A hire firm that rents disinfection machines to clinics, schools and hotels wants a self-driving one: a floor robot with a tower that treats empty rooms with UV-C light at 254 nm. Plan on 300 a year. Their units get knocked about, live in vans and are looked after by busy technicians. So the lamps have to survive bumps, and lamps and battery must come out with hand tools while the tower stays up.

What they need: at most 600 wide, 650 long and 1,400 mm high, under 60 kg, and able to turn on the spot inside a 750 mm circle. At least 120 W of lamps, shining straight at beds and worktops 0.75 to 0.9 m up. Three hours' work on a charge, 0.25 m/s on straight runs. Floors are indoors and level, sometimes freshly mopped, with door strips up to 8 mm and lift gaps of 20 mm. It finds its own way round chairs and beds, and stops short of a stair edge even on a wet floor. If a person comes near from any side the lamps go out, and no single fault may defeat that. It needs a stop button you can hit standing up, and a 50 N shove on it mustn't tip the robot. IP20 is enough. It has to back on to docks the firm already owns: two contacts 52 mm apart, 74 mm above the floor, 29.2 V at 20 A, with two infrared guide beams.

We have an ordinary machine builder's shop: welding, milling, turning, printing and assembly. Suppliers cover castings, mouldings, formed plastic, sheet metal, extrusions, rubber, springs, coatings and circuit boards.

# The design

## Loads behind the brief

I estimate 50 kg and size the running gear for 55 kg, or 540 N. The hard cases are an 8 mm strip met squarely, the whole robot on one drive wheel, and a shove high on the tower. For the tower frame I use 100 N at 1,140 mm, more than it takes to tip the robot.

## Turning in 750 mm and staying on the floor

| Choice | Taken | Alternative, and why it loses |
|---|---|---|
| Drive axle | At mid-length: corners reach √(135² + 175²) + 115 = 336 mm, a 672 mm circle | 150 mm further back: 467 mm, a 934 mm circle |
| Drive wheels | Sprung, 10 mm up and down | Fixed: front castors on an 8 mm strip lift the axle over 4 mm, and the wheels lose the floor |
| Motors | In the hubs | In-line gearmotors, about 130 mm long: only 102 mm is free between tyre and battery tray |
| Scanner | In a slot round the base, about 240 mm up | On the tower: it looks over chairs and beds |
| Lamps | Recessed in two sides, behind grilles | Open ring of tubes: all-round light, but every bump meets glass |

The base is 500 × 580 mm. Four 75 mm castors stand 316 × 396 mm apart.

## Getting over a door strip

Each wheel's carrier slides on two 12 mm rods. Two springs of 1.5 N/mm, compressed 38 mm, press it down with 114 N. With 27 N of its own weight a wheel carries 141 N. The pair carries about 280 N and the castors 260 N.

The tyre runs 55 mm outside the rods. In plain bushes 57 mm long, with friction 0.2, drag would be 2 × 0.2 × 55/57 = 39% of the load. Sealed ball bushings avoid that.

- Front castors on 8 mm: 130 N × 23.2/29.5 = 102 N of push, or 3.6 N m a motor.
- A drive wheel on 8 mm: 141 N × 32.5 mm = 4.6 N m, with friction of 0.52 at the edge.
- The motors give 3.3 N m rated and 7 N m peak, without a reducer.
- With the whole robot on one wheel, the axle sees 540 N × 37 mm = 20 N m at the carrier. Over about 340 mm³ that is 59 MPa, or some 120 at the step's notch; C45 steel yields at about 305. Each ball bushing then takes 540 × 55/2 = 15 N m, which has to be checked against its maker's static moment; if it is too much, larger ones must be drawn.

A 6002 and a 6003 bearing sit either side of the tyre's middle.

## Stopping at a stair

On a wet floor of friction 0.3 the drive wheels brake with 280 × 0.3/55 = 1.5 m/s². From 0.3 m/s, with 20 ms of reaction, that takes 36 mm. The corner drop sensors look 72 mm ahead of a trailing castor, but only 24 mm ahead of one that still leads after a reversal. The controller therefore holds 0.15 m/s for the first 200 mm after a turn or reversal, which needs 11 mm.

## Lamps, people and power

Two 36 W tubes give 72 W, so four are needed: 144 W. They stand upright, lit from about 650 to 1,030 mm. Stainless grilles with 11.5 mm slots keep a 12 mm finger out and about four fifths of each window open. Light leaves on two sides only, so the robot must turn or pass twice.

Eight infrared person sensors form two channels, each seeing front, rear and both sides. Either channel removes the ballasts' enable and unlatches the lamp relay. The stop button has two contacts, and either one stops drives and lamps.

A mean 230 W for 3 h is 690 Wh. The pack holds 25.6 V × 40 Ah = 1,024 Wh. It lies low in the middle and slides out through the rear hatch, whose door carries the dock contacts.

## A tower that stands without its shells

Load-bearing shells would have to come off for any repair inside. Instead a 40 × 80 mm aluminium column carries a waist shelf and a head shelf, and the shells only enclose it. A 100 N push gives 72 N m at the column's foot and bends it about 0.7 mm. Below it, posts carry the load through the decks to the floor plate.

The base cover is split behind the tower and open at its neck, so both parts slide off with the tower standing. The front shell also has an empty recess, 134 × 462 mm.

## What 300 a year allows

| Pieces | Material | Process, and what it asks |
|---|---|---|
| Skirt, covers, slot liners, collar, tower shells, bay liner | ABS, 3 or 5 mm | Thermoformed, routed: even walls, draft, round edges. Too few for large injection tools |
| Side panels, crown, reflectors, door, cover brackets | Aluminium 5052-H32 | Laser-cut; all but the door bent or rolled |
| Decks, neck plate, shelves, column foot, axle clamps | Aluminium 6061-T6 | Laser-cut; most are tapped, the middle deck also reamed for the rods. The upper deck weighs 3.0 kg, against 8.7 in steel |
| Floor plate | Steel S235, 4 mm | Laser-cut, tapped, reamed for the rods: its weight lies low |
| Other brackets and angles, battery tray, holder and gate, castor bridges | Steel DC01 | Laser-cut, bent, zinc-plated |
| Lamp guards | Stainless 304 | Laser-cut |
| Sill blank; lidar plate | ABS; steel DC01 | Laser-cut |
| Posts; column | Aluminium 6061-T6; 6063-T6 | Sawn, tapped |
| Shell rails | ABS | Sawn profile, drilled for inserts |
| Wheel carriers | Aluminium 6061-T6 | Milled: both bushing seats in one set-up |
| Hub drums and covers | Aluminium 6061-T6 | Turned |
| Axles; guide rods; spring seats | C45; hardened shafting; acetal | Turned; axles also milled |
| Springs | Spring steel | Coiled |

Bought in: stators, magnet rings, tyres, bearings, castors, battery, motor driver, computer, sensors, lamps and ballasts. The control board is our own.

## Leads across an open slot

The scanner needs a clear view, so posts and cables cross the slot inside a black island behind it. Rear ultrasonics cover part of what the island hides. Cables rise through grommets and follow the column. Each motor's lead leaves through the hollow axle and has a loop for the suspension's travel.

## Building and servicing

Hubs come first: a guided press leads each stator in, because the magnets would snatch it. Then come castors, wheel units and rods on the floor plate, the battery tray, the decks with their electronics, the column and shelves, the shells, the lamps, the covers and the skirt. The battery goes in last, followed only by its gate and the door.

In service, four door screws and two gate screws free the battery. Four screws free a lamp guard. Two screws free the rear cover and four the base cover.

## Check against the brief

| Target | Verdict |
|---|---|
| 600 × 650 × 1,400 mm | Met: 503 over screw heads, 589 over dock contacts, 1,235 high |
| 750 mm circle | Met: 672 |
| 60 kg | To be tested: estimate 50 |
| 120 W, light at 0.75 to 0.9 m | Met: 144 W, 0.65 to 1.03 m |
| 3 h | To be tested: 1,024 × 0.8/230 = 3.6 h; at a steady 15 A only 40 × 0.8/15 = 2.1 h. Over a mean 40 × 0.8/3 = 10.7 A the pack must grow |
| 0.25 m/s on straights | Met: 0.3, after the first slow 200 mm and away from lift gaps |
| 8 mm strip, 20 mm gap | Strip missed on a wet floor from standstill: the front castors need 102 N of push, and the wheels grip with 280 × 0.3 = 84 N, and themselves need friction of 0.52. The controller must therefore back off 300 mm, 200 for the slow start and the rest to gather speed, and take the strip at 0.3 m/s, which has to be tested. Dry, to be tested. Gap to be tested: a castor sinks only 1.4 mm, but the drop sensors' spots, 2 × 55 × tan 5° = 10 mm wide, fit inside it and would trip the quick stop. At mapped gaps, once past the slow 200 mm, the controller must therefore keep to 0.15 m/s and let that stop wait for 20 + 10 = 30 mm of travel, after which the spot is back on the floor; the route gives each gap this run-up and crosses it squarely |
| Stair edge, wet | To be tested: 36 of 72 mm, 11 of 24; with the wait at gaps 11 + 30 = 41 of 72 |
| Lamps out near people, single fault | Missed for someone who keeps still, to whom the infrared sensors respond poorly. For someone who moves, and for single faults, to be tested |
| 50 N on the stop button | To be tested: at 50 kg the rear castors lift at about 40 N and it rocks forward; it tips at 490 N × 0.171 m/1.14 m = 73 N (front castors' treads 174 mm ahead of the axle, centre of mass an estimated 15 behind it, less 18 for the rocking) |
| Stop button within reach standing | Met: 1,140 mm up, within ISO 13850's 600 to 1,700 |
| Lamps survive bumps | To be tested: the tubes lie about 20 mm behind the side panels |
| Finds its way round chairs and beds | To be tested |
| IP20 | To be tested |
| Dock | Contacts met: 52 apart, 74 up. 29.2 V at 20 A: the contacts bear 30 A and the fuse 25, but the pack's maker must confirm its 20. Homing on the beams to be tested |
| Lamps and battery out, tower standing | Met with hexagon keys: four screws bare a pair of lamps, six free the battery, whose 140 × 124 mm pass a 180 × 135 hatch |
| Life in vans | Not shown: lashing points must be added, and the ride's shocks tested |

Weak spots, all still open:
- The sprung wheels let the robot rock about 3° before it tips. A 50 N shove already does that; the firm has to be asked whether it may, or the 10 mm of droop must shrink.
- Pushed by hand high on the tower against a sill, it goes over; it must be pushed at the base. A drawbar on the floor plate must let a technician move it from there while standing; how it takes hold of the plate, past the skirt, has to be worked out.
- There is no parking brake, so switched off it creeps on slopes over about 2%. Vans have ramps, so each drive wheel needs a spring-applied brake, freed only while a grip on the drawbar is held, which must also open the short that the dead driver puts across the motor; its room and current have to be worked out. Wet, the pair holds only up to 84/540 = 16%, and steeper ramps need a winch.
- Infrared person sensors respond poorly to someone who keeps still. Both channels need sensors that see a still body too, such as thermal arrays; their room in shells and crown and their outputs to the two channels have to be worked out, and their range has to be tested.

The model that follows has no such person sensors, brakes, drawbar or lashing points yet, nor the run at wet strips or the wait at gaps: its drop sensors trip the driver straight through a gate, to which the control board must add a delay that ends by itself. I won't release it until these are in and tested, and the wait at gaps and the run at wet strips are tested too.

design.py (build123d, millimetres) builds the pieces and their assembly, and ends with product, the parts list, where each made piece names the folder of its shop programs. Its other words: bodies: what moves as one, the first standing still; joins: how the copies of a body hold; joints: a tree, each at 0 in the pose drawn; holds_by: the pair that keeps a setting, or hand, or load; stops: copies that meet at the end of a range; rolls: how it runs on the floor; springs: their two ends; cables: drawn only; order: each copy with the way it comes from, and how far; show: about six seconds of the product at work; along: threaded on before the wire is fixed; yearly: how many are made in a year; spec: the ratings, loads, sizes and flows of such a product; drives: what moves each axis. Part 1 of 3:

FILE: design.py
import functools
import math

from build123d import *


# Base shells: thermoformed from UV-stabilised ABS sheet
base_w, base_l, base_r = 500, 580, 115
wall, draft = 3, 1.5
skirt_z0, skirt_z1 = 36, 192
skirt_edge_r, skirt_flange, skirt_opening_r = 6, 26, 43  # the flange lies under the floor plate, and runs out at the drop sensors' beams
port_d, port_pitch, port_x, port_z = 18, 24, 100, 141
rear_port_x, hatch_w, hatch_h, hatch_z, hatch_r = 130, 180, 135, 110.5, 4  # rear ports and battery hatch
shell_hole, panel_hole = 5.5, 6  # for M4 screws with a flange: room for the scatter and the growth of the plastic
cover_z0, deck_z, cover_edge_r = 268, 335, 10
window_w, window_h, window_z = 91, 24, 302
cradle_w, cradle_l = 25, 33
# Behind the tower the cover is split: the rear cover has the rear wall, both its corners, and the top over the width of the neck's bore
seam_y, seam_z, cover_gap = 115, 326, 1
cover_screw_z, front_cover_screws, rear_cover_screws = 300, (-150, 97), (133,)  # along each side wall
probe_d, probe_x, probe_y = 23, 163, -212
neck_r, neck_z, neck_edge_r = 176, 412, 5
blend_side, blend_front = 60, 105  # how far the neck flares into the deck
neck_bore = 304  # under the collar
lip_h, liner_lip, liner_gap, liner_edge_r = 7, 15, 1, 6
core_w, core_l, core_r, core_h, core_draft, core_flange = 330, 360, 60, 30.5, 5, 17  # island behind the lidar
lidar_y, lidar_w, lidar_gap, lidar_corner_r = -249, 50, 2, 4.5
collar_r, collar_h, collar_edge_r = 174, 44, 4
collar_spacer_d, collar_spacer_h, neck_slot = 10, 4, 11  # the covers' neck slides in under the collar, and its slots find the spacers

# Tower shells
tower_y, tower_z0, tower_r, tower_wall, tower_edge_r = 40, 444, 180, 5, 4
arch_r, arch_z = 126, 1109
shoulder_z, shoulder_r = 528, 45
seam_gap = 0.4  # between front and rear shell
bay_w, bay_z0, bay_z1 = 134, 612, 1074
bay_corner_r = 2  # left by the router bit
bay_lap, bay_wall = 12, 3
recess_w, recess_z0, recess_z1, recess_y = 72, 627, 1021, -130  # the floor of the bay
recess_side, recess_top, recess_sill = 30, 40, 5  # slopes of its walls
recess_r, recess_mouth_r = 3, 5
sill_hole_w, sill_hole_l, sill_hole_r, sill_hole_y, sill_hole_z = 48, 24, 20, -148, 631
blank_lap, blank_t, blank_glue = 3, 2, 0.15  # under the opening in the sill
grille_z, grille_d, grille_pitch, grille_rings = 1140, 1.5, 5, (8, 16, 24, 32, 38, 42)
eye_d, eye_x, eye_z = 7, 85.5, 1191
side_eye_angle, side_eye_pitch = 10, 60  # above the horizontal, two on each side of the crown
button_hole, stop_z, light_z = 22.5, 1140, 1190  # on the rear shell
vent_l, vent_w, vent_z, vent_pitch, vent_count = 90, 4, 500, 12, 6  # on the rear shell
band_t, band_gap = 1.5, 0.6  # black side panels and crown
crown_r, crown_z0 = 125.5, 1065
panel_x = crown_r - band_t
panel_w, panel_z1 = 242, 1088  # it passes between the shells' edges
lamp_window_w, lamp_window_r, lamp_window_z0, lamp_window_z1 = 164, 15, 615, 1046

plate_inset, floor_t, deck_t, neck_t = 13, 4, 5, 8
bracket_t, heavy_t = 2, 3
floor_z = skirt_z0 + wall + floor_t
mid_z = skirt_z1 + lip_h - wall
upper_z = cover_z0 - lip_h + wall + deck_t
neck_plate_z, neck_plate_r, neck_plate_w = neck_z - wall, 169, neck_bore - 4  # the cover slides past its flats
post_af, post_thread, post_tap = 19, 8, 20
floor_post_l = mid_z - deck_t - floor_z
slot_post_l = upper_z - deck_t - mid_z
neck_post_l = neck_plate_z - neck_t - upper_z
grommet_hole, grommet_bore, lead_hole, head_hole = 32, 26, 14, 16
foot_margin, unit_foot = 9, 2  # past a bracket's screws; the flange of a boxed unit
clearance = {3: 3.4, 4: 4.5, 5: 5.5, 6: 6.6, 8: 9}
pitch = {3: 0.5, 4: 0.7, 5: 0.8, 6: 1, 8: 1.25, 22: 1.5}


def grid(dx, dy, x=0, y=0):
    """The corners of a rectangle, or a pair of points if one side is 0."""
    return sorted({(x + i * dx / 2, y + j * dy / 2) for i in (-1, 1) for j in (-1, 1)})


def ring_of(r, count, start=0):
    return [(r * math.cos(a), r * math.sin(a)) for a in (math.radians(start + 360 * k / count) for k in range(count))]


floor_posts = grid(270, 230)
tower_post_pitch = 200
tower_posts = grid(tower_post_pitch, tower_post_pitch, y=tower_y)
side_way_x, side_way_y, rear_way_y, tower_way_y = 118, -12, 188, 110
deck_ways = [*grid(2 * side_way_x, 0, y=side_way_y), (0, rear_way_y)]
neck_ways = [(side_way_x, side_way_y - tower_y), (0, tower_way_y)]
skirt_screws = [*grid(462, 190), *grid(120, 542)]
liner_screws = grid(390, 360, y=tower_y)
collar_screws = ring_of(161, 4, 45)
cover_bracket_x, cover_bracket_w, cover_foot_screws = 231, 30, grid(0, 15, x=-11)
cover_knee_z = 288  # above the lip of the slot's roof

# Drive wheels and suspension; hub sizes run outward along the axle from the tyre's middle
track, wheel_d, tyre_w = 390, 140, 40
axle_z = wheel_d / 2
drum_d, drum_bore, drum_step_d, rim_d, rim_t = 118, 104, 100, 122, 2
drum_floor, drum_boss_d, drum_end, relief_d = 17.5, 40, 30, 26
magnet_from, magnet_to, air_gap = -10, 12, 0.5
stator_d, stator_from, stator_to, stator_slots, winding_h, magnet_count = 93, -9, 11, 27, 5, 30
outer_bearing, inner_bearing = (15, 32, 9, 20.4), (17, 35, 10, 22.8)  # 6002-2RS and 6003-2RS: bore, outside, width, inner ring
hall_z, hall_t, hall_bore, hall_pegs, peg_d = -15, 1.6, 40, grid(0, 63), 2
hall_angles = [3 * k * 360 / stator_slots for k in (-1, 0, 1)]  # every third slot: 240 electrical degrees apart
hall_r, hall_size, hall_pocket = 45.5, (1.5, 4, 3), (2.6, 4.4, 4)  # the latches lie in the slots' mouths, 0.75 from the magnets
encoder_bore, encoder_d, encoder_seat = 48, 60, 1  # its poles are 2.65 long
encoder_head, encoder_gap = (4.4, 5, 1.2), 0.5  # the read chip, and the air before it, of which the end float takes 0.2 at most
encoder_z = hall_z - hall_t - encoder_head[2] - encoder_gap
seat_press, seat_play, end_float = 0.02, 0.03, 0.2  # the turning outer rings sit tight, N7; the inner rings slide on and find their place
seal_d, seal_w, seal_lip = 28, 5, 16.8
lid_t, lid_boss_d, lid_end, spigot_l, spigot_bore, spigot_play = 4, 44, -36, 4, 96, 0.06
cord_d, groove_w, groove_depth = 1.5, 2, 1.2  # O-ring 101.5 x 1.5
hub_screws, hub_tap = ring_of(55.5, 6, 30), 8
shank_d, shank_flat, collar_d, seat_d, seat_flat, axle_bore = 16, 6.5, 21, 18, 7.8, 7
lead_slot_w, lead_slot_from, lead_slot_to, lead_bush_l = 8, -19, -2, 10
carrier_x, carrier_w, carrier_l, carrier_h, carrier_r = 140, 36, 132, 38, 10
carrier_z = axle_z - shank_d / 2 + 1  # stands 1 clear of the clamp, which so squeezes the axle
axle_end = carrier_x - carrier_w / 2 - track / 2
clamp_l, clamp_t, clamp_screws, clamp_tap = 48, 12, grid(18, 28), 10
rod_pitch, rod_d, rod_thread, rod_tap = 100, 12, 5, 14  # hardened and ground shafting, h6
rod_spigot_d, rod_spigot_l, rod_play = 8, 3.5, 0.03  # in reamed holes of floor plate and middle deck, which so keep the rods parallel
bush_d, bush_l, bush_floor, bush_relief = 21, 57, 3, 14  # ball bushing LM12LUU, on a shoulder in the carrier
travel, bump_t, buffer_bore = 10, 3, 11.5
spring_z = carrier_z + carrier_h
bump_z = carrier_z + bush_floor + bush_l + travel
# 1.5 N/mm, 57 N each as fitted: with their own weight the two drive wheels carry 280 N, and the castors the other 260 N
spring_wire, spring_d, spring_coils, spring_l, spring_free = 2, 27, 7, 80, 118
seat_flange_d, seat_flange_t, seat_bore = 30, 4, 12.2
e_clip_groove, e_clip_d, e_clip_t, e_clip_play = 10, 20, 1.2, 0.05  # E-clip DIN 6799 10
e_clip_z = spring_z + spring_l + seat_flange_t
rods = grid(2 * carrier_x, rod_pitch)

# Castors, as far out as the skirt lets them swivel, each on a bridge that stands across its corner
castors = grid(316, 396)
castor_h, castor_d, castor_w, castor_trail, castor_plate_t, castor_screws = 100, 75, 25, 24, 2.5, grid(38, 38)
castor_opening, corner_notch = 130, 60
bridge_w, bridge_l, bridge_r, bridge_screws = 56, 180, 14, grid(22, 162, x=-3)
# A drop sensor hangs on each bridge's ear, so low that a cone of 25 degrees passes between skirt and castor wheel. It looks down 72 ahead of
# a trailing castor's tread, 24 ahead of a leading one's, and 48 outside it, so that all six wheels run inside the four beams
drop_reach, drop_z, drop_size, drop_screws = 68.5, 55, (20, 30, 8), grid(10, 0, y=17)  # seen from the corner: across, height above the lens
ear_x, ear_w, ear_z = drop_reach - drop_size[2] / 2, 26, 64

battery_w, battery_l, battery_h, battery_r, battery_gap = 140, 340, 124, 4, 1
battery_z = floor_z + bracket_t
handle_z0, handle_z1, handle_bar, handle_reach, handle_gap = 72, 157, 8, 42, 2
pad_w, pad_h, pad_z, pad_t, pad_free = 74, 16, 60, 4, 6
holder_y = battery_l / 2 + pad_t
holder_w, holder_lip, holder_foot, holder_screws = 74, 29, 35, grid(54, 0, y=21)
tray_from, tray_to, tray_lip = -212, 262, 25  # it runs on to the hatch
lug_reach, lug_z0, tray_ear_l, tray_screws = 90, 50, 22, grid(164, 0, y=205)
gate_w, gate_z0, gate_z1, gate_screws = 176, 48, 94, grid(164, 0, y=59)  # seen from behind: across, height
terminal_x, terminal_z, charge_port_z = 50, 150, 122
fuse_x, fuse_z, fuse_posts, fuse_screws = 48, 80, 30, grid(0, 62)
sonar_y, sonar_bracket_w, sonar_holes, sonar_foot_screws = 262, 48, grid(36, 0), grid(28, 0, y=18)
inlet_w, inlet_l, inlets, screen_lap, screen_t = 56, 36, grid(116, 0, y=180), 7, 5
fan_at, fan_holes, fan_hole, fan_t = (52, 150), grid(50, 50), 57, 15
fan_screws = fan_holes[1:3]
door_w, door_h, door_z, door_t = 210, 146, 112, 2
door_screws = grid(196, 104, y=door_z)  # on the skirt's rear wall, seen from behind: across, height
door_insert_d, door_insert_knurl = 5.6, 5.8  # its hole, and the mean of a knurl that is 6 over its crests
door_insert_head_d, door_insert_head_t = 8, 1.2  # melted in from behind, so that the screw draws its head against the wall
switch_at, rj45_at, usb_at = (-45, 150), (0, 150), (45, 150)
dock_at, dock_t, dock_hole, dock_screws, dock_contacts = (0, 74), 8, 16, grid(104, 0), grid(52, 0)
receiver_at, receiver_screws = (0, 112), grid(72, 0)  # over the middle of the contacts
lidar_plate_w, lidar_plate_l, lidar_screws, lidar_plate_screws = 96, 58, grid(40, 40), grid(80, 30, y=6)
camera_y, camera_bracket_w, camera_holes, camera_foot_screws = -252, 70, grid(45, 0), grid(45, 0, y=18)
camera_w, camera_h, camera_l = 90, 25, 25
probe_seat_z, probe_holes, probe_foot_screws = 308, grid(0, 34), grid(0, 28, x=35)
probe_bracket_w, probe_shelf, probe_step_x = 48, 15, 21
driver_at, driver_screws = (-187, -55), grid(0, 140)
contactor_x, contactor_y, contactor_screws = 180, 178, [(-15, 29), (15, -29)]
fuse_block_y, fuse_block_z, fuse_block_w, fuse_block_screws, fuse_foot_screws = 230, 297, 144, grid(132, 0, y=-13), grid(90, 0, y=16)
computer_at, computer_screws = (0, 30), grid(162, 0)
converter_at, converter_screws = (192, 30), grid(0, 86)
board_at, board_w, board_l, board_t, spacer_h = (0, -172), 220, 90, 1.6, 8
board_hole, board_screws = 3.2, [*grid(210, 80), *grid(96, 0, y=24), (0, 24), *grid(84, 0, y=-40)]
CORNERS = ("front left", "rear left", "front right", "rear right")
WATCHES = [f"{side} {channel}" for side in ("front", "rear", "right", "left") for channel in "AB"]  # the person sensors
plugs = {"supply": (-88, 37), "contactor": (-73, 37), "driver": (-55, 37), "pack": (-37, 37), "dock": (-24, 37), "receiver": (-11, 37),
         "serial": (4, 37), "stop": (21, 37), "light": (39, 37), "relay": (76, 36), "ballast": (91, 37),
         "rear left": (-102, 12), "front left": (-102, -12), "rear right": (102, 12), "front right": (102, -12),
         "left probe": (-80, -37), "right probe": (80, -37),
         **{f"{corner} drop": (x, -37) for corner, x in zip(CORNERS, (-24, -8, 24, 8))},
         **{name: (10 + 13 * (k // 2), (10, -14)[k % 2]) for k, name in enumerate(WATCHES)}}

# Tower frame and lamps; x and y count from the tower's axis
foot_w, foot_screws = 150, grid(120, 120)
column_w, column_l, column_tap = 40, 80, 22  # slotted profile 40 x 80, slot 8
column_slot = [(4.1, -1), (4.1, 4.3), (10, 4.3), (10, 7), (4.5, 12.3)]  # half widths and depths of a slot 8
column_core_d, column_cores, column_hollow = 6.8, grid(0, column_w), [(32, 12), (12, 22)]
column_z0 = neck_plate_z + neck_t
waist_z, head_z, shelf_r, shelf_x = 597, 1092, 173, 119
angle_h, angle_l, angle_screws, angle_bolts = 60, 42, grid(22, 0, y=28), (-22, -47)
angle_hole = 6.4  # close holes through the column and both angles set the waist shelf's height
reflector_x, reflector_back, reflector_mouth, reflector_w, reflector_tab_w, reflector_tab_l = 70, 120, 176, 236, 90, 20
tab_screws = grid(0, 60, x=reflector_x - 13)
rail_x, rail_y, rail_t, rail_l, rail_lead = panel_x - 2 * band_t, 100, 14, 488, 1.5
rail_z = waist_z + rail_l / 2  # the rails stand on the waist shelf, each over a pin
shell_pins, pin_d, pin_l, pin_out, pin_hole, pin_hole_l = grid(226, 236), 5, 10, 4, 6, 6
panel_screw_y, panel_screw_pitch, shell_screw_pitch = 108, 232, 240
panel_screws = [(y, rail_z + k * panel_screw_pitch) for y in (-panel_screw_y, panel_screw_y) for k in (-1, 0, 1)]
shell_screws, shell_screw_hole, hanger_hole = grid(2 * panel_screw_y, shell_screw_pitch, y=rail_z), 5, 7.6  # the side panel hangs on their heads
rail_inserts = [(y, z - rail_z) for y, z in (*panel_screws, *shell_screws) if y < 0]
insert_d, insert_l, insert_hole_l = 5, 6, 8.5  # the hole that the M4 heat-set insert asks for; its knurl is left out
lamp_x, lamp_y, lamp_l, tube_d, tube_pitch = 95, 30, 411, 17.5, 21  # 36 W twin tube on a 2G11 cap
lamp_pins = [(0, y) for y in (-16.5, -5.5, 5.5, 16.5)]  # 2G11
socket_h, socket_foot, socket_hole, socket_screws = 22, 4, 12, grid(36, 0)
clip_t, clip_screws = 0.5, grid(2 * lamp_y, 0, y=985)
guard_t, guard_w, guard_lap, guard_r, guard_z = 2, 180, 17, 6, (lamp_window_z0 + lamp_window_z1) / 2
guard_slot, guard_pitch, guard_rows, guard_tie = 11.5, 14, 31, 3  # a 12 mm finger stays out, and four fifths of the window stay open
guard_screws = grid(140, lamp_window_z1 - lamp_window_z0 + guard_lap + 1, y=guard_z)  # on the side panel: y, height
ballast_screws = grid(0, 170)
speaker_y, speaker_bracket_w, speaker_hole, speaker_screws, speaker_foot_screws = -154.5, 76, 58, grid(56, 56), grid(56, 0, y=18)
clinch = {3: (4.2, 6.3, 1.5), 4: (5.4, 7.9, 2), 5: (6.4, 8.7, 2)}  # self-clinching nuts: shank, body, height

# Windows in the plates (width, length, centres), which clear the wheels or save weight
window_r, well_r = 18, 8
floor_windows = [(54, wheel_d + 4, grid(track - 4, 0)), (108, 60, grid(344, 0)), (100, 300, [(0, 0)])]
middle_windows = [(110, 84, grid(250, 0, y=-184)), (100, 70, [(0, -172)]), (50, 210, grid(390, 0, y=tower_y)), (190, 38, [(0, 240)]),
                  (inlet_w, inlet_l, inlets)]
upper_windows = [(60, 100, [driver_at]), (36, 110, [(-186, 88)]), (56, 90, [(196, -78)]), (44, 50, [(x, -181) for x in (-74, 0, 74)]),
                 (100, 70, [computer_at])]
neck_windows = [(50, 110, [(-115, 0)]), (110, 50, [(0, -115)]), (50, 70, [(115, 25)])]
head_windows = [(130, 70, [(0, -90)]), (50, 60, grid(120, 0, y=115))]

tower = Pos(0, tower_y)
half_turn = [Rot(0, 0, 0), Rot(0, 0, 180)]
sockets = [turn * Pos(lamp_x, y) for turn in half_turn for y in (-lamp_y, lamp_y)]
ballasts = [turn * Pos(48, 0) for turn in half_turn]
bridges = [Pos(x, y) * Rot(0, 0, math.copysign(90 - math.copysign(45, x), y)) for x, y in castors]  # +x points into the corner
sonars = [turn * Pos(x, -sonar_y) for turn, centre in zip(half_turn, (port_x, rear_port_x)) for x in (-centre, centre)]
holder = Pos(0, -holder_y) * Rot(0, 0, 180)
fuses = [Pos(x, holder_y + heavy_t, z) * Rot(-90, 0, 0) * Rot(0, 0, 90) for x, z in grid(2 * fuse_x, 0, y=fuse_z)[::-1]]  # main and charge fuse
contactors = [Pos(s * contactor_x, contactor_y) * Rot(0, 0, -90 * s) for s in (-1, 1)]  # power sockets fore and aft, the coil's inward
cover_brackets = [Pos(s * cover_bracket_x, y) * turn for s, turn in zip((1, -1), half_turn) for y in (*front_cover_screws, *rear_cover_screws)]
probes = [Pos(probe_x, probe_y), Pos(-probe_x, probe_y) * Rot(0, 0, 180)]
angles = [turn * Pos(0, column_l / 2) for turn in half_turn]
BELOW, ABOVE = (Align.CENTER, Align.CENTER, Align.MAX), (Align.CENTER, Align.CENTER, Align.MIN)


def spread(places, points):
    """The x and y of a hole pattern at each of several places."""
    places = [p if isinstance(p, Location) else Pos(*p) for p in places]
    return [((p * Pos(*q)).position.X, (p * Pos(*q)).position.Y) for p in places for q in points]


def holes(*patterns, plane=Plane.XY):
    """A sketch of round holes; each pattern is a diameter and its points."""
    with BuildSketch(plane) as sketch:
        for d, points in patterns:
            with Locations(*points):
                Circle(d / 2)
    return sketch.sketch


def bent(path, t, plane, radii=None):
    """The section of a bent sheet from the corners of its middle line; inner radii are one thickness unless given."""
    with BuildLine() as line:
        Polyline(*path)
        for corner, r in zip(path[1:-1], radii or [t] * len(path)):
            fillet(line.vertices().sort_by_distance((*corner, 0))[0], r + t / 2)
    with BuildSketch(plane) as sketch:
        for edge in line.edges():
            sweep(edge.perpendicular_line(t, 0), edge)
    return sketch.sketch


def turned(*profile):
    """A half section about z from (diameter, z) corners."""
    with BuildSketch(Plane.XZ) as sketch:
        with BuildLine():
            Polyline(*[(d / 2, z) for d, z in profile], close=True)
        make_face()
    return sketch.sketch


def base_outline(inset, plane=Plane.XY):
    with BuildSketch(plane) as sketch:
        RectangleRounded(base_w - 2 * inset, base_l - 2 * inset, base_r - inset)
    return sketch.sketch


# ---------------------------------------------------------------- base shells

def pan(rim, closed, inset, edge_r, past=0):
    """A drafted rounded-square solid from its rim to its closed face, which has a round edge; it may run on past the rim."""
    way = math.copysign(1, closed - rim)
    with BuildPart() as body:
        extrude(base_outline(inset - past * math.tan(math.radians(draft)), Plane.XY.offset(rim - way * past)), abs(closed - rim) + past, dir=(0, 0, way),
                taper=draft)
        fillet(body.faces().sort_by(Axis.Z)[-1 if way > 0 else 0].edges(), edge_r)
    return body.part


def skirt_body(inset=0, past=0):
    return pan(skirt_z1 - skirt_z0, inset, inset, skirt_edge_r - inset, past)


ports = {way: spread(grid(2 * centre, 0, y=port_z - skirt_z0), grid(port_pitch, 0)) for way, centre in ((-1, port_x), (1, rear_port_x))}  # front and rear
lean_cos, lean_sin = math.cos(math.radians(draft)), math.sin(math.radians(draft))
rear_wall = Plane((0, base_l / 2, skirt_z1), (-1, 0, 0), (0, lean_cos, -lean_sin))
rear_wall = rear_wall.shift_origin(rear_wall.from_local_coords((0, -skirt_z1)))
hatch = Plane((0, base_l / 2 + wall, hatch_z - skirt_z0), (-1, 0, 0), (0, lean_cos, lean_sin))  # parallel to the front wall, which takes the hold for routing
door_nuts = [*spread([dock_at], dock_screws), *spread([receiver_at], receiver_screws)]


def cover_wall_x(z):
    return base_w / 2 - (z - cover_z0) * lean_sin / lean_cos


def on_cover(along):
    """Screw seats on the outside of both side walls."""
    return [Pos(s * cover_wall_x(cover_screw_z), y, cover_screw_z) * Rot(0, s * (90 - draft), 0) for s in (1, -1) for y in along]


def make_skirt():
    with BuildPart() as part:
        add(skirt_body())
        add(skirt_body(wall, past=1), mode=Mode.SUBTRACT)
        extrude(openings((base_w - 2 * skirt_flange, base_l - 2 * skirt_flange, [(0, 0)]), r=skirt_opening_r), 2 * wall, mode=Mode.SUBTRACT)
        extrude(holes((shell_hole, skirt_screws)), 2 * wall, mode=Mode.SUBTRACT)
        for way, points in ports.items():
            extrude(holes((port_d, points), plane=Plane.XZ), -way * base_l, mode=Mode.SUBTRACT)
        with Locations(Pos(0, 0, -skirt_z0) * rear_wall.location), Locations(*door_screws):
            Cylinder(door_insert_d / 2, 4 * wall, mode=Mode.SUBTRACT)
        with BuildSketch(hatch):
            RectangleRounded(hatch_w, hatch_h, hatch_r)
        extrude(amount=-5 * wall, mode=Mode.SUBTRACT)
    return part.part


def make_service_door():
    """Covers the battery's hatch, and carries main switch, service sockets, dock receiver and charging contacts."""
    with BuildPart() as part:
        extrude(openings((door_w, door_h, [(0, door_z)]), r=7), door_t)
        extrude(holes((button_hole, [switch_at, rj45_at, usb_at]), (dock_hole, [dock_at, receiver_at]), (clinch[4][0], door_nuts),
                      (clearance[4], door_screws)), door_t, mode=Mode.SUBTRACT)
    return part.part


def liner_body(inset=0, past=0):
    top = wall - inset
    with BuildPart() as body:
        add(pan(wall - liner_lip, top, wall + liner_gap + inset, liner_edge_r - inset, past))
        with BuildSketch(Plane.XY.offset(top)):
            with Locations((0, tower_y)):
                RectangleRounded(core_w - 2 * inset, core_l - 2 * inset, core_r - inset)
        extrude(amount=core_h, taper=core_draft)
        fillet(body.faces().sort_by(Axis.Z)[-1].edges(), liner_edge_r - inset)
        fillet(body.faces().filter_by(Plane.XY).sort_by(Axis.Z)[1].inner_wires()[0].edges(), wall + inset)
    return body.part


def liner_openings():
    with BuildSketch() as sketch:
        with Locations((0, tower_y)):
            RectangleRounded(core_w - 2 * core_flange, core_l - 2 * core_flange, core_r - core_flange)
        with Locations((0, lidar_y)):
            RectangleRounded(lidar_w + 2 * lidar_gap, lidar_w + 2 * lidar_gap, lidar_corner_r)
    return sketch.sketch


def make_slot_liner():
    """Floor and roof of the lidar slot; their two islands meet and hide posts and cables."""
    with BuildPart() as part:
        add(liner_body())
        add(liner_body(wall, past=1), mode=Mode.SUBTRACT)
        extrude(liner_openings(), 2 * core_h, mode=Mode.SUBTRACT)
        extrude(holes((shell_hole, liner_screws)), wall, mode=Mode.SUBTRACT)
    return part.part


def cover_body(inset=0, past=0):
    """The deck, and the neck that flares into it along a quarter ellipse, longer in front than at the sides and rear."""
    deck, top, first, last = deck_z - cover_z0, neck_z - cover_z0, math.radians(5), math.radians(84)
    rise = (top - deck) / (math.cos(first) - math.cos(last))
    centre = deck - inset + (rise + inset) * math.cos(first)
    end = math.acos((centre - top + inset) / (rise + inset))
    with BuildPart() as neck:
        for angle in (first + (end - first) * k / 8 for k in range(9)):
            side, front = (neck_r + w - (w + inset) * math.sin(angle) / math.sin(last) for w in (blend_side, blend_front))
            with BuildSketch(Plane.XY.offset(centre - (rise + inset) * math.cos(angle))):
                with Locations((0, tower_y - (front - side) / 2)):
                    Ellipse((front + side) / 2 + 0.01, side, rotation=90)
        loft()
        fillet(neck.faces().sort_by(Axis.Z)[-1].edges(), neck_edge_r - inset)
    with BuildPart() as body:
        add(pan(0, deck - inset, inset, cover_edge_r - inset, past))
        add(neck.part)
    return body.part


@functools.cache
def cover_shell():
    """What both covers are trimmed from, with their screw holes and the slots in the neck."""
    with BuildPart() as shell:
        add(cover_body())
        add(cover_body(wall, past=1), mode=Mode.SUBTRACT)
        with BuildSketch():
            with Locations(*[(x, tower_y) for x, y in collar_screws if y > 0]):
                SlotCenterToCenter(2 * collar_screws[0][1], neck_slot, rotation=90)
        extrude(amount=neck_z, mode=Mode.SUBTRACT)
        with Locations((0, 0, -cover_z0)), Locations(*on_cover((*front_cover_screws, *rear_cover_screws))):
            Cylinder(shell_hole / 2, 4 * wall, mode=Mode.SUBTRACT)
    return shell.part


def make_base_cover():
    """Open to the rear, it slides off forward from under the standing tower."""
    with BuildPart() as part:
        add(cover_shell())
        with BuildSketch():
            with Locations((0, tower_y + base_l / 2)):
                SlotCenterToCenter(base_l, neck_bore, rotation=90)
            add(holes((probe_d, spread(probes, [(0, 0)]))))
        extrude(amount=neck_z, mode=Mode.SUBTRACT)
        with Locations((0, seam_y, seam_z - cover_z0)):
            Box(2 * base_w, base_l, seam_z, align=(Align.CENTER, Align.MIN, Align.MAX), mode=Mode.SUBTRACT)
        with BuildSketch(Plane.XZ.offset(base_l / 2 - 20)):
            with Locations((0, window_z - cover_z0)):
                SlotOverall(window_w, window_h)
        extrude(amount=30, mode=Mode.SUBTRACT)
    return part.part


def make_rear_cover():
    """Slides off backward, and bares blade fuses, contactors and fan."""
    with BuildPart() as part:
        add(cover_shell())
        with BuildSketch(Plane.XZ.offset(-seam_y - cover_gap)):
            Rectangle(2 * base_w, 2 * (seam_z - cover_gap - cover_z0))
            Rectangle(neck_bore - 2 * cover_gap, 2 * neck_z)
        extrude(amount=-base_l, mode=Mode.INTERSECT)
        extrude(holes((neck_bore, [(0, tower_y)])), neck_z, mode=Mode.SUBTRACT)
    return part.part


def collar_body(inset=0, past=0):
    with BuildPart() as body:
        with BuildSketch(Plane.XY.offset(collar_h + past)):
            Circle(collar_r - inset + past * math.tan(math.radians(draft)))
        extrude(amount=inset - collar_h - past, taper=draft)
        fillet(body.faces().sort_by(Axis.Z)[0].edges(), collar_edge_r - inset)
    return body.part


def make_collar():
    with BuildPart() as part:
        add(collar_body())
        add(collar_body(wall, past=1), mode=Mode.SUBTRACT)
        extrude(holes((neck_bore, [(0, 0)]), (shell_hole, collar_screws)), wall, mode=Mode.SUBTRACT)
    return part.part


# ---------------------------------------------------------------- tower shells; z = 0 is the drum's lower edge

face_on = Plane.XZ.shift_origin((0, 0, -tower_z0))  # sketches on it take heights above the floor
side_on = Plane.YZ.shift_origin((0, 0, -tower_z0))
grille = [(0, grille_z), *((x, grille_z + z) for k, count in enumerate(grille_rings, 1) for x, z in ring_of(k * grille_pitch, count))]
eyes = grid(2 * eye_x, 0, y=eye_z)
side_eyes = [Pos(0, y, arch_z - tower_z0) * Rot(0, 90 - side_eye_angle, 0) * Pos(0, 0, crown_r) for _, y in grid(0, side_eye_pitch)]
vents = [(0, vent_z + k * vent_pitch) for k in range(vent_count)]


def arch():
    """The tower seen from the front: drum, hollow shoulders, straight sides and a round top."""
    out = tower_r + 10
    with BuildSketch(face_on) as sketch:
        with BuildLine():
            Polyline((0, tower_z0), (out, tower_z0), (out, shoulder_z), (arch_r + shoulder_r, shoulder_z))
            RadiusArc((arch_r + shoulder_r, shoulder_z), (arch_r, shoulder_z + shoulder_r), shoulder_r)
            Line((arch_r, shoulder_z + shoulder_r), (arch_r, arch_z))
            mirror(about=Plane.YZ)
            ThreePointArc((arch_r, arch_z), (0, arch_z + arch_r), (-arch_r, arch_z))
        make_face()
    return sketch.sketch


@functools.cache
def tower_half():
    with BuildPart() as half:
        Cylinder(tower_r, arch_z + tower_r, align=ABOVE)
        split(bisect_by=Plane.XZ.offset(seam_gap / 2))
        extrude(arch(), 2 * tower_r, both=True, mode=Mode.INTERSECT)
        drum = half.faces().filter_by(GeomType.CYLINDER).sort_by(SortBy.AREA)[-1]
        fillet(drum.edges().filter_by_position(Axis.Z, shoulder_z - tower_z0 - 1, arch_z + tower_r), tower_edge_r)
        Cylinder(tower_r - tower_wall, arch_z + tower_r, align=ABOVE, mode=Mode.SUBTRACT)
    return half.part


def make_tower_front():
    with BuildPart() as part:
        add(tower_half())
        with BuildSketch(face_on):
            with Locations((0, (bay_z0 + bay_z1) / 2)):
                RectangleRounded(bay_w, bay_z1 - bay_z0, bay_corner_r)
        extrude(amount=2 * tower_r, mode=Mode.SUBTRACT)
        extrude(holes((grille_d, grille), (eye_d, eyes), plane=face_on), 2 * tower_r, mode=Mode.SUBTRACT)
    return part.part


def make_tower_rear():
    with BuildPart() as part:
        add(tower_half())
        extrude(holes((button_hole, [(0, stop_z), (0, light_z)]), (eye_d, eyes), plane=face_on), 2 * tower_r, mode=Mode.SUBTRACT)
        with BuildSketch(face_on):
            with Locations(*vents):
                SlotOverall(vent_l, vent_w)
        extrude(amount=2 * tower_r, mode=Mode.SUBTRACT)
    return part.part


def bay_body(inset=0):
    """The drum's inside less the bay's recess: what lies behind the liner's face, or behind its back."""
    floor = recess_y + inset
    with BuildPart() as recess:
        for depth in (0, 60):
            side, top, sill = (inset / math.cos(a) + (depth - inset) * math.tan(a) for a in map(math.radians, (recess_side, recess_top, recess_sill)))
            with BuildSketch(face_on.offset(depth - floor)):
                with Locations((0, (recess_z0 - sill + recess_z1 + top) / 2)):
                    Rectangle(recess_w + 2 * side, recess_z1 - recess_z0 + top + sill)
        loft()
        fillet(recess.edges().filter_by_position(Axis.Y, floor - 40, floor + 1), recess_r + inset)
    with BuildPart() as body:
        Cylinder(tower_r - tower_wall - inset, arch_z - tower_z0 + 20, align=ABOVE)
        add(recess.part, mode=Mode.SUBTRACT)
        drum = body.faces().sort_by(SortBy.AREA)[-1]
        fillet(drum.edges().filter_by_position(Axis.Y, -tower_r, recess_y).filter_by_position(Axis.Z, bay_z0 - tower_z0, bay_z1 - tower_z0),
               recess_mouth_r - inset)
    return body.part


def make_bay_liner():
    with BuildPart() as part:
        add(bay_body())
        add(bay_body(bay_wall), mode=Mode.SUBTRACT)
        with BuildSketch(face_on):
            with Locations((0, (bay_z0 + bay_z1) / 2)):
                Rectangle(bay_w + 2 * bay_lap, bay_z1 - bay_z0 + 2 * bay_lap)
        extrude(amount=tower_r, mode=Mode.INTERSECT)
        with BuildSketch(face_on.offset(-sill_hole_y)):  # opening in the sill
            with Locations((0, sill_hole_z)):
                SlotOverall(sill_hole_w, 2 * sill_hole_r)
        extrude(amount=sill_hole_l / 2, both=True, mode=Mode.SUBTRACT)
    return part.part


def make_sill_blank():
    """Bonded under the opening in the bay's sill, it keeps fingers and liquid out of the tower."""
    with BuildPart() as part:
        extrude(openings((sill_hole_w + 2 * blank_lap, sill_hole_l + 2 * blank_lap, [(0, 0)]), r=2), blank_t)
    return part.part


def band(*path):
    """A black sheet whose outer face follows a line, trimmed to the inside of the drum; its edges are square to the sheet."""
    inside = Cylinder(tower_r - tower_wall - band_gap, arch_z, align=ABOVE, mode=Mode.PRIVATE)
    skins = [(Face.extrude(Pos(0, -tower_r) * face_on.from_local_coords(edge), (0, 2 * tower_r, 0)) & inside).face() for edge in path]
    return [Solid.thicken(skin, band_t) for skin in skins]


def make_side_panel():
    ledge, r = shoulder_z - (arch_r - panel_x), shoulder_r + arch_r - panel_x
    with BuildLine() as section:
        FilletPolyline((panel_x, panel_z1), (panel_x, ledge), (tower_r, ledge), radius=r)
    with BuildPart() as part:
        add(band(*section.edges()))
        Box(2 * tower_r, panel_w, 2 * arch_z, mode=Mode.INTERSECT)
        with BuildSketch(side_on):
            with Locations((0, (lamp_window_z0 + lamp_window_z1) / 2)):
                RectangleRounded(lamp_window_w, lamp_window_z1 - lamp_window_z0, lamp_window_r)
        extrude(amount=arch_r, mode=Mode.SUBTRACT)
        extrude(holes((panel_hole, panel_screws), (hanger_hole, shell_screws), (clinch[4][0], guard_screws), plane=side_on), arch_r, mode=Mode.SUBTRACT)
    return part.part


def make_crown():
    with BuildLine() as section:
        Line((-crown_r, crown_z0), (-crown_r, arch_z))
        ThreePointArc((-crown_r, arch_z), (0, arch_z + crown_r), (crown_r, arch_z))
        Line((crown_r, arch_z), (crown_r, crown_z0))
    with BuildPart() as part:
        add(band(*section.edges()))
        extrude(holes((panel_hole, [p for p in panel_screws if p[1] > crown_z0]), plane=side_on), arch_r, both=True, mode=Mode.SUBTRACT)
        with Locations(*[turn * eye for turn in half_turn for eye in side_eyes]):
            Cylinder(eye_d / 2, 4 * band_t, mode=Mode.SUBTRACT)
    return part.part


# ---------------------------------------------------------------- chassis

def openings(*boxes, r=10):
    """A sketch of rounded rectangles; each is its width, its length and its centres."""
    with BuildSketch() as sketch:
        for w, length, centres in boxes:
            with Locations(*centres):
                RectangleRounded(w, length, min(r, w / 2 - 0.01, length / 2 - 0.01))
    return sketch.sketch


def tapped(d, depth):
    """A blind tapped hole from z = 0 downward: chamfered mouth, thread, and the tap drill's end."""
    core, floor = round(d - pitch[d] + 0.001, 1), depth + 4 * pitch[d]
    with BuildPart() as hole:
        revolve(turned((0, 0), (d + 1, 0), (d, -0.5), (d, -depth), (core, -depth), (core, -floor), (0, -floor - 0.3 * core)), Axis.Z)
    return hole.part


def drilled(d, depth):
    with BuildPart() as hole:
        revolve(turned((0, 0), (d, 0), (d, -depth), (0, -depth - 0.3 * d)), Axis.Z)
    return hole.part


def make_floor_plate():
    with BuildPart() as part:
        extrude(base_outline(plate_inset), floor_t)
        extrude(openings(*floor_windows, r=well_r), floor_t, mode=Mode.SUBTRACT)
        with Locations(*bridges):
            Box(castor_opening, corner_notch, floor_t, align=(Align.MIN, Align.CENTER, Align.MIN), mode=Mode.SUBTRACT)
        extrude(holes((castor_opening, castors), (clearance[post_thread], floor_posts), (rod_spigot_d, rods),
                      (4, [*skirt_screws, *spread(bridges, bridge_screws), *spread([holder], holder_screws), *tray_screws])), floor_t, mode=Mode.SUBTRACT)
    return part.part


def make_middle_deck():
    with BuildPart() as part:
        extrude(base_outline(plate_inset), deck_t)
        extrude(openings(*middle_windows, r=window_r), deck_t, mode=Mode.SUBTRACT)
        extrude(openings((lidar_w + 2 * lidar_gap, 2 * lidar_w, [(0, lidar_y + lidar_gap - lidar_w / 2)]), r=3), deck_t, mode=Mode.SUBTRACT)
        extrude(holes((grommet_hole, deck_ways), (clearance[post_thread], [*floor_posts, *tower_posts]), (rod_spigot_d, rods),
                      (4, [*liner_screws, *spread([(0, lidar_y)], lidar_plate_screws), *spread(sonars, sonar_foot_screws)])), deck_t, mode=Mode.SUBTRACT)
    return part.part


unit_screws = [*spread(cover_brackets, cover_foot_screws), *spread([converter_at], converter_screws), *spread([driver_at], driver_screws),
               *spread(contactors, contactor_screws), *spread([(0, fuse_block_y)], fuse_foot_screws), *spread([(0, camera_y)], camera_foot_screws),
               *spread(probes, probe_foot_screws)]


def make_upper_deck():
    with BuildPart() as part:
        extrude(base_outline(plate_inset), deck_t)
        extrude(openings(*upper_windows, r=window_r), deck_t, mode=Mode.SUBTRACT)
        extrude(holes((grommet_hole, deck_ways), (fan_hole, [fan_at]), (clearance[post_thread], tower_posts), (3, spread([board_at], board_screws)),
                      (4, [*liner_screws, *unit_screws, *spread([computer_at], computer_screws), *spread([fan_at], fan_screws)])),
                deck_t, mode=Mode.SUBTRACT)
    return part.part


def make_neck_plate():
    with BuildPart() as part:
        Cylinder(neck_plate_r, neck_t, align=ABOVE)
        Box(neck_plate_w, base_l, neck_t, align=ABOVE, mode=Mode.INTERSECT)
        extrude(openings(*neck_windows, r=window_r), neck_t, mode=Mode.SUBTRACT)
        extrude(holes((grommet_hole, neck_ways), (clearance[post_thread], grid(tower_post_pitch, tower_post_pitch)), (head_hole, column_cores),
                      (8, foot_screws), (4, collar_screws)),
                neck_t, mode=Mode.SUBTRACT)
    return part.part


def post(length):
    with BuildPart() as part:
        with BuildSketch():
            RegularPolygon(post_af / 2, 6, major_radius=False)
        extrude(amount=length)
        with Locations(Pos(0, 0, length), Rot(180, 0, 0)):
            add(tapped(post_thread, post_tap), mode=Mode.SUBTRACT)
    return part.part


def make_floor_post():
    return post(floor_post_l)


def make_slot_post():
    return post(slot_post_l)


def make_neck_post():
    return post(neck_post_l)


def make_castor_bridge():
    """A hat over the castor; the ear on its outer side is bent down, and carries the drop sensor."""
    y, top, low = (castor_opening + heavy_t) / 2, castor_h - floor_z + heavy_t / 2, heavy_t / 2
    with BuildPart() as part:
        extrude(bent([(-bridge_l / 2, low), (-y, low), (-y, top), (y, top), (y, low), (bridge_l / 2, low)], heavy_t, Plane.YZ), bridge_w / 2, both=True)
        extrude(openings((bridge_w, bridge_l, [(0, 0)]), r=bridge_r), castor_h, mode=Mode.INTERSECT)
        extrude(bent([(0, top), (ear_x - low, top), (ear_x - low, ear_z - floor_z)], heavy_t, Plane.XZ), ear_w / 2, both=True)
        extrude(holes((clinch[5][0], castor_screws), (clearance[4], bridge_screws)), castor_h, mode=Mode.SUBTRACT)
        extrude(holes((3, spread([(0, drop_z - floor_z)], drop_screws)), plane=Plane.YZ.offset(ear_x)), -heavy_t, mode=Mode.SUBTRACT)
    return part.part


def make_battery_tray():
    """The ends of its lips turn outward: they lead the battery in, and take the gate's screws."""
    x, low, lip_end = (battery_w + bracket_t) / 2 + battery_gap, bracket_t / 2, holder_y - 5 * bracket_t
    lug = [(x, lip_end), (x, holder_y - low), (lug_reach, holder_y - low)]
    with BuildPart() as part:
        extrude(bent([(-x, tray_lip), (-x, low), (x, low), (x, tray_lip)], bracket_t, Plane.XZ.offset(-tray_from)), lip_end - tray_from, dir=(0, 1, 0))
        for way in (1, -1):
            extrude(bent([(way * u, v) for u, v in lug], bracket_t, Plane.XY.offset(lug_z0 - floor_z)), floor_z + tray_lip - lug_z0, dir=(0, 0, 1))
        with BuildSketch():
            with Locations((0, lip_end)):
                Rectangle(2 * x - 3 * bracket_t, tray_to - lip_end, align=(Align.CENTER, Align.MIN))
            with Locations((0, tray_screws[0][1])):
                RectangleRounded(2 * lug_reach, tray_ear_l, 4)
        extrude(amount=bracket_t)
        extrude(holes((clearance[4], [*spread([holder], holder_screws), *tray_screws])), bracket_t, mode=Mode.SUBTRACT)
        extrude(holes((clinch[4][0], spread([(0, -floor_z)], gate_screws)), plane=Plane.XZ.offset(-holder_y)), bracket_t, mode=Mode.SUBTRACT)
    return part.part


def make_battery_holder():
    """The battery's front stop; its lip stands clear of the battery's top, so that the battery slides freely."""
    middle, top = heavy_t / 2, battery_h + battery_gap + heavy_t / 2
    with BuildPart() as part:
        extrude(bent([(-holder_lip, top), (middle, top), (middle, middle), (holder_foot, middle)], heavy_t, Plane.YZ), holder_w / 2, both=True)
        extrude(holes((clearance[4], holder_screws)), heavy_t, mode=Mode.SUBTRACT)
    return part.part


def make_battery_gate():
    """Goes on over the battery's handle and carries main and charge fuse; its two screws face the hatch and squeeze both pads by a third."""
    middle, top = heavy_t / 2, battery_z + battery_h + battery_gap + heavy_t / 2
    with BuildPart() as part:
        extrude(bent([(-holder_lip, top), (middle, top), (middle, gate_z0)], heavy_t, Plane.YZ), holder_w / 2, both=True)
        with BuildSketch(Plane.XZ):
            with Locations((0, gate_z0)):
                RectangleRounded(gate_w, gate_z1 - gate_z0, 4, align=(Align.CENTER, Align.MIN))
        extrude(amount=-heavy_t)
        with BuildSketch(Plane.XZ):
            with Locations((0, (handle_z0 + handle_z1) / 2)):
                RectangleRounded(handle_bar + 2 * handle_gap, handle_z1 - handle_z0 + 2 * handle_gap, 2)
            add(holes((clearance[4], gate_screws), (4, spread(grid(2 * fuse_x, 0, y=fuse_z), [p[::-1] for p in fuse_screws]))))
        extrude(amount=-heavy_t, mode=Mode.SUBTRACT)
    return part.part


def angle_bracket(width, height, upright_holes, foot_screws, face=0):
    """An upright with its front at y = face, and a foot that points back."""
    middle = face + bracket_t / 2
    with BuildPart() as part:
        extrude(bent([(middle, height), (middle, bracket_t / 2), (foot_screws[0][1] + foot_margin, bracket_t / 2)], bracket_t, Plane.YZ), width / 2, both=True)
        extrude(holes(*upright_holes, plane=Plane.XZ), 2 * bracket_t, both=True, mode=Mode.SUBTRACT)
        extrude(holes((clearance[4], foot_screws)), bracket_t, mode=Mode.SUBTRACT)
    return part.part


def make_sonar_bracket():
    """Hangs under the middle deck."""
    drop = mid_z - deck_t - port_z
    return angle_bracket(sonar_bracket_w, drop + 12, [(clearance[3], spread([(0, drop)], sonar_holes))], sonar_foot_screws)


def make_camera_bracket():
    """The middle of its upright is bent forward as a cradle, on which the camera lies."""
    middle, top = bracket_t / 2, window_z - upper_z - (camera_h + bracket_t) / 2
    root = top - 2 * bracket_t
    with BuildPart() as part:
        add(angle_bracket(camera_bracket_w, window_z - upper_z + 10, [(clearance[3], spread([(0, window_z - upper_z)], camera_holes))], camera_foot_screws))
        with Locations((0, middle, root - bracket_t)):
            Box(cradle_w + 2 * bracket_t, bracket_t, window_z, align=ABOVE, mode=Mode.SUBTRACT)
        extrude(bent([(middle, root - bracket_t), (middle, top), (-cradle_l, top)], bracket_t, Plane.YZ), cradle_w / 2, both=True)
    return part.part


def make_fuse_bracket():
    """Holds the fuse block upright behind the rear cover."""
    nuts = [(x, fuse_block_z - upper_z - y) for x, y in fuse_block_screws]
    return angle_bracket(fuse_block_w + 4, nuts[0][1] + foot_margin, [(clinch[4][0], nuts)], fuse_foot_screws, -bracket_t)


def make_speaker_bracket():
    centre = (0, grille_z - head_z - deck_t)
    return angle_bracket(speaker_bracket_w, centre[1] + speaker_screws[-1][1] + foot_margin,
                         [(speaker_hole, [centre]), (clinch[3][0], spread([centre], speaker_screws))], speaker_foot_screws, -bracket_t)


def make_probe_bracket():
    top, low = probe_seat_z - upper_z - bracket_t / 2, bracket_t / 2
    with BuildPart() as part:
        extrude(bent([(-probe_shelf, top), (probe_step_x, top), (probe_step_x, low), (probe_foot_screws[0][0] + foot_margin, low)], bracket_t, Plane.XZ),
                probe_bracket_w / 2, both=True)
        extrude(holes((lead_hole, [(0, 0)]), (clinch[3][0], probe_holes), (clearance[4], probe_foot_screws)), probe_seat_z, mode=Mode.SUBTRACT)
    return part.part


def make_cover_bracket():
    """Leans out over the lip of the slot's roof, and lies against the inside of a cover's side wall."""
    low = bracket_t / 2
    upright = [(cover_wall_x(z) - wall - low - cover_bracket_x, z - upper_z) for z in (cover_knee_z, cover_screw_z + foot_margin)]
    with BuildPart() as part:
        extrude(bent([(cover_foot_screws[0][0] - foot_margin, low), (0, low), *upright], bracket_t, Plane.XZ), cover_bracket_w / 2, both=True)
        extrude(holes((clearance[4], cover_foot_screws)), bracket_t, mode=Mode.SUBTRACT)
        with Locations(Pos(-cover_bracket_x, 0, -upper_z) * on_cover([0])[0]):
            Cylinder(clinch[4][0] / 2, 4 * wall, mode=Mode.SUBTRACT)
    return part.part


def make_lidar_plate():
    with BuildPart() as part:
        extrude(openings((lidar_plate_w, lidar_plate_l, [(0, lidar_gap)]), r=4), bracket_t)
        extrude(holes((lead_hole, [(0, 0)]), (clearance[3], lidar_screws), (clearance[4], lidar_plate_screws)), bracket_t, mode=Mode.SUBTRACT)
    return part.part


def make_control_board():
    with BuildPart() as part:
        Box(board_w, board_l, board_t, align=ABOVE)
        extrude(holes((board_hole, board_screws)), board_t, mode=Mode.SUBTRACT)
    return part.part


# ---------------------------------------------------------------- wheel units

rim_z, lid_z = tyre_w / 2, -tyre_w / 2
outer_seat, inner_seat = drum_floor + outer_bearing[2], lid_z - inner_bearing[2]
shoulder = axle_end + carrier_w
drum_outside = [(0, drum_end), (drum_boss_d - 2, drum_end), (drum_boss_d, drum_end - 1), (drum_boss_d, rim_z + rim_t), (rim_d - 1, rim_z + rim_t),
                (rim_d, rim_z + rim_t - 0.5),
                (rim_d, rim_z), (drum_d, rim_z), (drum_d, lid_z + 0.5), (drum_d - 1, lid_z)]
drum_inside = [(drum_bore + 1.2, lid_z), (drum_bore, lid_z + 0.6), (drum_bore, magnet_to), (drum_step_d, magnet_to), (drum_step_d, drum_floor),
               (outer_bearing[1] + 1, drum_floor),
               (outer_bearing[1] - seat_press, drum_floor + 0.5), (outer_bearing[1] - seat_press, outer_seat), (relief_d, outer_seat),
               (relief_d, outer_seat + 1), (0, outer_seat + 1)]
spigot_d, groove_z = drum_bore - spigot_play, lid_z + 0.9
lid_outside = [(lid_boss_d - 2, lid_end), (lid_boss_d, lid_end + 1), (lid_boss_d, lid_z - lid_t), (rim_d - 1, lid_z - lid_t), (rim_d, lid_z - lid_t + 0.5)]
lid_spigot = [(rim_d, lid_z), (spigot_d, lid_z), (spigot_d, lid_z + spigot_l - 0.4), (spigot_d - 0.8, lid_z + spigot_l)]
lid_inside = [(spigot_bore, lid_z + spigot_l), (spigot_bore, lid_z + encoder_seat), (encoder_d + 0.1, lid_z + encoder_seat), (encoder_d + 0.1, lid_z),
              (inner_bearing[1] + 1, lid_z), (inner_bearing[1] - seat_press, lid_z - 0.5),
              (inner_bearing[1] - seat_press, inner_seat), (seal_d, inner_seat), (seal_d, lid_end + 0.5), (seal_d + 1, lid_end)]
inner_journal, outer_journal = inner_bearing[0] - seat_play, outer_bearing[0] - seat_play
axle_inboard = [(shank_d - 1.6, axle_end), (shank_d, axle_end + 0.8), (shank_d, shoulder), (inner_journal, shoulder + 0.8), (inner_journal, lid_z + end_float),
                (collar_d, lid_z + end_float)]
axle_outboard = [(collar_d, 0), (seat_d, 0), (seat_d, drum_floor - 0.4), (seat_d - 0.8, drum_floor), (outer_journal, drum_floor),
                 (outer_journal, outer_seat - 0.5), (outer_journal - 1, outer_seat)]
axle_bore_end, flat_runout = -12, 0.2
rod_spigot = rod_spigot_d - rod_play
rod_end = [(rod_spigot - 0.6, -rod_spigot_l), (rod_spigot, 0.3 - rod_spigot_l), (rod_spigot, 0), (rod_d - 1, 0), (rod_d, 0.5)]
rod_ends = [rod_end, [(d, floor_post_l - z) for d, z in rod_end]]

rod_groove = (e_clip_z - e_clip_play - floor_z, e_clip_z + e_clip_t - floor_z)
seat_l = e_clip_z - bump_z - bump_t
seat_profile = [(bush_d - 2, 0), (bush_d, 1), (bush_d, seat_l - seat_flange_t), (seat_flange_d, seat_l - seat_flange_t), (seat_flange_d, seat_l)]
carrier_slot_w, carrier_slot_h = shank_d + 0.06, axle_z + shank_flat - carrier_z


def make_hub_drum():
    with BuildPart() as part:
        revolve(turned(*drum_outside, *drum_inside), Axis.Z)
        with Locations(*[Location((x, y, lid_z), (180, 0, 0)) for x, y in hub_screws]):
            add(tapped(3, hub_tap), mode=Mode.SUBTRACT)
    return part.part


def make_hub_cover():
    with BuildPart() as part:
        revolve(turned(*lid_outside, *lid_spigot, *lid_inside), Axis.Z)
        groove = drum_bore - 2 * groove_depth
        revolve(turned((groove, groove_z), (rim_d, groove_z), (rim_d, groove_z + groove_w), (groove, groove_z + groove_w)), Axis.Z, mode=Mode.SUBTRACT)
        extrude(holes((clearance[3], hub_screws)), lid_end, mode=Mode.SUBTRACT)
    return part.part


def make_axle():
    """Flats key it to the carrier and to the stator; the motor's lead runs down the slot and out through the bore."""
    with BuildPart() as part:
        revolve(turned((axle_bore + 1.6, axle_end), *axle_inboard, *axle_outboard, (0, outer_seat), (0, axle_bore_end + 0.3 * axle_bore),
                       (axle_bore, axle_bore_end), (axle_bore, axle_end + 0.8)), Axis.Z)
        for height, start, end in ((shank_flat, axle_end, shoulder + flat_runout), (seat_flat, -flat_runout, outer_seat)):
            with Locations((height, 0, start)):
                Box(collar_d, collar_d, end - start, align=(Align.MIN, Align.CENTER, Align.MIN), mode=Mode.SUBTRACT)
        with BuildSketch(Plane.YZ):
            with Locations((0, (lead_slot_from + lead_slot_to) / 2)):
                SlotOverall(lead_slot_to - lead_slot_from, lead_slot_w, rotation=90)
        extrude(amount=collar_d, mode=Mode.SUBTRACT)
    return part.part


def make_wheel_carrier():
    with BuildPart() as part:
        extrude(openings((carrier_w, carrier_l, [(0, 0)]), r=carrier_r), carrier_h)
        Box(carrier_w, carrier_slot_w, carrier_slot_h, align=ABOVE, mode=Mode.SUBTRACT)
        with Locations(*[(x, y, carrier_h) for x, y in grid(0, rod_pitch)]):
            CounterBoreHole(bush_relief / 2, bush_d / 2, carrier_h - bush_floor)
            Cone(bush_d / 2, bush_d / 2 + 0.5, 0.5, align=BELOW, mode=Mode.SUBTRACT)
        with Locations(*[Location((x, y, 0), (180, 0, 0)) for x, y in clamp_screws]):
            add(tapped(5, clamp_tap), mode=Mode.SUBTRACT)
    return part.part


def make_axle_clamp():
    with BuildPart() as part:
        extrude(openings((carrier_w, clamp_l, [(0, 0)]), r=5), clamp_t)
        extrude(holes((clearance[5], clamp_screws)), clamp_t, mode=Mode.SUBTRACT)
    return part.part


def make_guide_rod():
    with BuildPart() as part:
        revolve(turned((0, -rod_spigot_l), *rod_ends[0], *rod_ends[1][::-1], (0, floor_post_l + rod_spigot_l)), Axis.Z)
        add(sleeve(e_clip_groove, rod_d + 1, *rod_groove), mode=Mode.SUBTRACT)
        with Locations(Pos(0, 0, floor_post_l + rod_spigot_l), Location((0, 0, -rod_spigot_l), (180, 0, 0))):
            add(tapped(rod_thread, rod_tap), mode=Mode.SUBTRACT)
    return part.part


def make_spring_seat():
    """Centres the spring's upper end under the E-clip; its stem backs the bump washer."""
    with BuildPart() as part:
        revolve(turned(*seat_profile, (seat_bore, seat_l), (seat_bore, 0.5), (seat_bore + 1, 0)), Axis.Z)
    return part.part


def sleeve(bore, outside, start, end):
    with BuildPart() as part:
        revolve(turned((bore, start), (outside, start), (outside, end), (bore, end)), Axis.Z)
    return part.part


def make_suspension_spring():
    return sleeve(spring_d - 2 * spring_wire, spring_d, 0, spring_l)


# ---------------------------------------------------------------- tower frame

def make_column_foot():
    with BuildPart() as part:
        extrude(openings((foot_w, foot_w, [(0, 0)]), r=15), neck_t)
        extrude(holes((clearance[8], [*foot_screws, *column_cores])), neck_t, mode=Mode.SUBTRACT)
    return part.part


def column_section():
    with BuildSketch() as sketch:
        RectangleRounded(column_w, column_l, 3)
        with Locations(*[Pos(x, y) * Rot(0, 0, turn) for x, y in column_cores for turn in (90, -90, 0 if y < 0 else 180)]):
            Polygon(*[(side * w, depth - column_w / 2) for side in (1, -1) for w, depth in column_slot[::side]], align=None, mode=Mode.SUBTRACT)
        for size in column_hollow:
            Rectangle(*size, mode=Mode.SUBTRACT)
        fillet([v for v in sketch.vertices() if max(abs(v.X) - column_w / 2, abs(v.Y) - column_l / 2) < -0.1 and (abs(v.X) < 17 or abs(v.Y) < 36)], 0.6)
        add(holes((column_core_d, column_cores)), mode=Mode.SUBTRACT)
    return sketch.sketch


def make_column():
    with BuildPart() as part:
        extrude(column_section(), head_z - column_z0)
        for z in (0, head_z - column_z0 - column_tap):
            extrude(holes((8, column_cores), plane=Plane.XY.offset(z)), column_tap, mode=Mode.SUBTRACT)
        extrude(holes((angle_hole, [(0, waist_z - deck_t + z - column_z0) for z in angle_bolts]), plane=Plane.XZ), column_l, both=True, mode=Mode.SUBTRACT)
    return part.part


def shelf(*patterns):
    with BuildPart() as part:
        with BuildSketch() as outline:
            Circle(shelf_r)
            Rectangle(2 * shelf_x, 2 * shelf_r + 1, mode=Mode.INTERSECT)
            fillet(outline.vertices().filter_by(lambda v: abs(v.Y) > 1), 8)
        extrude(amount=deck_t)
        extrude(holes((grommet_hole, [(0, tower_way_y)]), *patterns), deck_t, mode=Mode.SUBTRACT)
    return part.part


def make_waist_shelf():
    with BuildPart() as part:
        add(shelf((clearance[5], spread(angles, angle_screws)), (socket_hole, spread(sockets, [(0, 0)])), (3, spread(sockets, socket_screws)),
                  (4, [*spread(half_turn, tab_screws), *spread(ballasts, ballast_screws)]), (pin_d, shell_pins)))
        extrude(openings((column_w + 1, column_l + 1, [(0, 0)]), r=3), deck_t, mode=Mode.SUBTRACT)
    return part.part


def make_head_shelf():
    with BuildPart() as part:
        add(shelf((clearance[8], column_cores), (clearance[4], spread(half_turn, tab_screws)), (4, spread([(0, speaker_y)], speaker_foot_screws))))
        extrude(openings(*head_windows, r=window_r), deck_t, mode=Mode.SUBTRACT)
    return part.part


def make_shelf_angle():
    middle = heavy_t / 2
    with BuildPart() as part:
        extrude(bent([(middle, -angle_h), (middle, -middle), (angle_l, -middle)], heavy_t, Plane.YZ), column_w / 2, both=True)
        extrude(holes((angle_hole, [(0, z) for z in angle_bolts]), plane=Plane.XZ), -heavy_t, mode=Mode.SUBTRACT)
        extrude(holes((clinch[5][0], angle_screws)), -heavy_t, mode=Mode.SUBTRACT)
    return part.part


def make_reflector():
    """The bright trough of a side bay; its flanges hold the shells and the side panel."""
    height, relief, half = head_z - waist_z, 2 * band_t + 1, band_t / 2
    back, front = reflector_x - half, rail_x + half
    side = [(front, reflector_w / 2), (front, reflector_mouth / 2), (back, reflector_back / 2)]
    tab = reflector_x - reflector_tab_l
    with BuildPart() as part:
        extrude(bent([*side, *[(x, -y) for x, y in side[::-1]]], band_t, Plane.XY.offset(relief)), height - 2 * relief, dir=(0, 0, 1))
        extrude(bent([(tab, half), (back, half), (back, height - half), (tab, height - half)], band_t, Plane.XZ), reflector_tab_w / 2, both=True)
        extrude(holes((clearance[4], tab_screws)), band_t, mode=Mode.SUBTRACT)
        extrude(holes((clinch[4][0], tab_screws), plane=Plane.XY.offset(height)), -band_t, mode=Mode.SUBTRACT)
        extrude(holes((panel_hole, panel_screws), (shell_screw_hole, shell_screws), (clinch[3][0], clip_screws),
                      plane=Plane.YZ.shift_origin((0, 0, -waist_z))), arch_r, mode=Mode.SUBTRACT)
    return part.part


def rail_section():
    with BuildSketch() as sketch:
        Circle(tower_r - tower_wall)
        with Locations((rail_x, -rail_y)):
            Rectangle(rail_t, tower_r, align=Align.MAX, mode=Mode.INTERSECT)
        chamfer(sketch.vertices().sort_by_distance((rail_x, -rail_y, 0))[0], rail_lead)
    return sketch.sketch


def make_shell_rail():
    """Bonded inside a tower shell's edge, in a jig that picks up its inserts. Either end goes over a pin of the waist shelf."""
    x, y = shell_pins[2]
    with BuildPart() as part:
        extrude(rail_section(), rail_l / 2, both=True)
        with Locations(*[Location((rail_x, *p), (0, 90, 0)) for p in rail_inserts]):
            add(drilled(insert_d, insert_hole_l), mode=Mode.SUBTRACT)
        with Locations(Pos(x, y, rail_l / 2), Location((x, y, -rail_l / 2), (180, 0, 0))):
            add(drilled(pin_hole, pin_hole_l), mode=Mode.SUBTRACT)
            Cone(pin_hole / 2, pin_hole / 2 + 1, 1, align=BELOW, mode=Mode.SUBTRACT)
    return part.part
